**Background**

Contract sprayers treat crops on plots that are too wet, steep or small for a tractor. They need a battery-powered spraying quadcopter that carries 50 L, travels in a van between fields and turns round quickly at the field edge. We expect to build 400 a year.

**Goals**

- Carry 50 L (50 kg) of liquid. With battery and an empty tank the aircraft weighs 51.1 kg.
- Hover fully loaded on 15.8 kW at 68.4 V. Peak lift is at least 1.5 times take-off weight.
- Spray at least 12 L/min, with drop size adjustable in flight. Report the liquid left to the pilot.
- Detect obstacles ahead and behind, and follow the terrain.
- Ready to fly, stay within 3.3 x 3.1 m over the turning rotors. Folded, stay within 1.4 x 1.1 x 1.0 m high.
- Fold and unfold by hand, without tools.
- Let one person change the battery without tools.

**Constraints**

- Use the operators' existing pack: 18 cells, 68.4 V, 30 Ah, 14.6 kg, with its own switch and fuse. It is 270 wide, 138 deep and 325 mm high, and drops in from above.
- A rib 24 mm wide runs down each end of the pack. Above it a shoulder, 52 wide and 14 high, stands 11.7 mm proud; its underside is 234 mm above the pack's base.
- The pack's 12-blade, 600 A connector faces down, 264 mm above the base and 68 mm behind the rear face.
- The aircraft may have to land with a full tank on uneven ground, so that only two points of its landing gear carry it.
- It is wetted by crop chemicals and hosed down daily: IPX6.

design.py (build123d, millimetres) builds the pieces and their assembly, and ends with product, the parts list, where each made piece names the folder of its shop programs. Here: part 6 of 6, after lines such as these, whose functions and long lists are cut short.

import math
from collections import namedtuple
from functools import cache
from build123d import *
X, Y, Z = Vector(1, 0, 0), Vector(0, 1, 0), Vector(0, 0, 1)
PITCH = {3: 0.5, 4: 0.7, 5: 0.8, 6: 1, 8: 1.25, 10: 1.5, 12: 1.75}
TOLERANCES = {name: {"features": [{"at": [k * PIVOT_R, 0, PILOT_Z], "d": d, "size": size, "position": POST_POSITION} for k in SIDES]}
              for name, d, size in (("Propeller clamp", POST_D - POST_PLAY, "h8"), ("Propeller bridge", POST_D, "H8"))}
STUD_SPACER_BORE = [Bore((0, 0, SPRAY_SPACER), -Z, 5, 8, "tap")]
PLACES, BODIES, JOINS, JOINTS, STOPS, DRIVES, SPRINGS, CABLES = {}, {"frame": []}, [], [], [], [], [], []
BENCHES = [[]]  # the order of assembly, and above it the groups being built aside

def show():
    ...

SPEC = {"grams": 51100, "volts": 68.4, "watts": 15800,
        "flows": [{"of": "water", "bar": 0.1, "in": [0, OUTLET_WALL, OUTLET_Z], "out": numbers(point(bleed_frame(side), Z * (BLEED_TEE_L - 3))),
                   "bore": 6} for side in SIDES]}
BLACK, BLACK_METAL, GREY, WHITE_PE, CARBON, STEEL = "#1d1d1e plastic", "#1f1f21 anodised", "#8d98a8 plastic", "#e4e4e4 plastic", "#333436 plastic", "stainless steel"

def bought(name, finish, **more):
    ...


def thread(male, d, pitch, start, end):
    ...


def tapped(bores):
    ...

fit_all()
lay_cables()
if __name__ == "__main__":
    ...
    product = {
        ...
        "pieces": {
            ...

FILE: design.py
            "Clip bumper": bought("FOOT 10x4", "black rubber"),
            "Guard sleeve": bought("flanged aluminium compression limiter for M4, 14 long", "aluminium", grams=0.7),
            "Loom clamp": bought("split strain-relief bush for a 24 mm hole, flanged, gripping 2 x 7 and 1 x 4 mm", BLACK, grams=4, material="PA6"),
            "Loom bush": bought("bell-mouthed rubber cable bush for a 30 mm hole", "black rubber", grams=7, material="rubber EPDM"),
            "Loom grommet": bought("cable grommet for a 42 mm hole in 5 mm", "black rubber", grams=4, material="rubber EPDM"),
            "Hose bush": bought("flanged rubber bush for a 16 mm hole", "black rubber", grams=1.7, material="rubber EPDM"),
            "Lead grommet": bought("split cable grommet for a 9 mm hole, gripping 4 to 6 mm", "black rubber", grams=0.4, material="rubber EPDM"),
            "Stud spacer": bought("aluminium hexagon spacer M5 x 35, male and female", "aluminium", grams=5,
                                  threads=[*tapped(STUD_SPACER_BORE), thread(True, 5, PITCH[5], (0, 0, 0), Z * -10)]),
            "Board standoff": bought("STANDOFF M3x8", "stainless steel"),
            "Tank insert": bought("INSERT M5x8", "brass"),
            "Boss insert": bought("INSERT M6x12", "brass"),
            "Floor grommet": bought("cable grommet for a 16 mm hole", "black rubber", grams=1, material="rubber EPDM"),
            "Deck grommet": bought("cable grommet for an 18 mm hole", "black rubber", grams=1, material="rubber EPDM"),
            "Pin clip": bought("DIN6799 6", STEEL),
            "Thin nut M16": bought("ISO4035 M16", STEEL),
            "Thin nut M12": bought("ISO4035 M12", STEEL),
            "Thin nut M6": bought("ISO4035 M6", STEEL),
            "Nut M8": bought("ISO4032 M8", STEEL),
            "Lock nut M4": bought("ISO10511 M4", STEEL),
            "Lock nut M5": bought("ISO7040 M5", STEEL),
            "Lock nut M10": bought("ISO7040 M10", STEEL),
            "Washer M8": bought("ISO7089 M8", STEEL),
            "Spring washer M8": bought("split spring washer DIN 127 M8", STEEL, grams=1.6),
            "Dowel 3x20": bought("ISO2338 3x20", STEEL),
            "Dowel 4x10": bought("ISO2338 4x10", STEEL),
            "Dowel 5x12": bought("ISO2338 5x12", STEEL),
            "Dowel 5x20": bought("ISO2338 5x20", STEEL),
            "Dowel 5x45": bought("ISO2338 5x45", STEEL),
            "Button screw M3x8": bought("ISO7380 M3x8", STEEL),
            "Button screw M3x12": bought("ISO7380 M3x12", STEEL),
            "Button screw M4x8": bought("ISO7380 M4x8", STEEL),
            "Button screw M4x10": bought("ISO7380 M4x10", STEEL),
            "Button screw M4x12": bought("ISO7380 M4x12", STEEL),
            "Button screw M4x20": bought("ISO7380 M4x20", STEEL),
            "Button screw M5x8": bought("ISO7380 M5x8", STEEL),
            "Button screw M5x10": bought("ISO7380 M5x10", STEEL),
            "Button screw M5x12": bought("ISO7380 M5x12", STEEL),
            "Button screw M6x12": bought("ISO7380 M6x12", STEEL),
            "Button screw M8x16": bought("ISO7380 M8x16", STEEL),
            "Button screw M8x30": bought("ISO7380 M8x30", STEEL),
            "Cap screw M4x10": bought("ISO4762 M4x10", STEEL),
            "Cap screw M4x14": bought("ISO4762 M4x14", STEEL),
            "Cap screw M4x16": bought("ISO4762 M4x16", STEEL),
            "Cap screw M4x20": bought("ISO4762 M4x20", STEEL),
            "Cap screw M4x25": bought("ISO4762 M4x25", STEEL),
            "Cap screw M4x40": bought("ISO4762 M4x40", STEEL),
            "Cap screw M4x45": bought("ISO4762 M4x45", STEEL),
            "Cap screw M5x10": bought("ISO4762 M5x10", STEEL),
            "Cap screw M5x12": bought("ISO4762 M5x12", STEEL),
            "Cap screw M5x20": bought("ISO4762 M5x20", STEEL),
            "Cap screw M5x25": bought("ISO4762 M5x25", STEEL),
            "Cap screw M5x45": bought("ISO4762 M5x45", STEEL),
            "Cap screw M5x60": bought("ISO4762 M5x60", STEEL),
            "Cap screw M5x65": bought("ISO4762 M5x65", STEEL),
            "Cap screw M6x20": bought("ISO4762 M6x20", STEEL),
            "Cap screw M8x25": bought("ISO4762 M8x25", STEEL),
            "Countersunk screw M6x16": bought("ISO10642 M6x16", STEEL),
            "Countersunk screw M6x40": bought("ISO10642 M6x40", STEEL),
            "Set screw M3x5": bought("ISO4026 M3x5", STEEL),
            "Set screw M6x8": bought("ISO4026 M6x8", STEEL),
            "Tapping screw 2.9x9.5": bought("TAPPING 2.9x9.5", STEEL),
            "Tapping screw 2.9x13": bought("TAPPING 2.9x13", STEEL),
            "Tapping screw 4.2x13": bought("TAPPING 4.2x13", STEEL),
        },
        "bodies": BODIES, "joins": JOINS, "joints": JOINTS, "stops": STOPS, "drives": DRIVES, "springs": SPRINGS, "cables": CABLES,
        "order": BENCHES[0], "balances": True, "tolerances": TOLERANCES,
        "tools": [{"on": "Tank-1", "at": [0, -80, 480], "payload_kg": 50}],
        "show": show(),
        "spec": SPEC,
    }
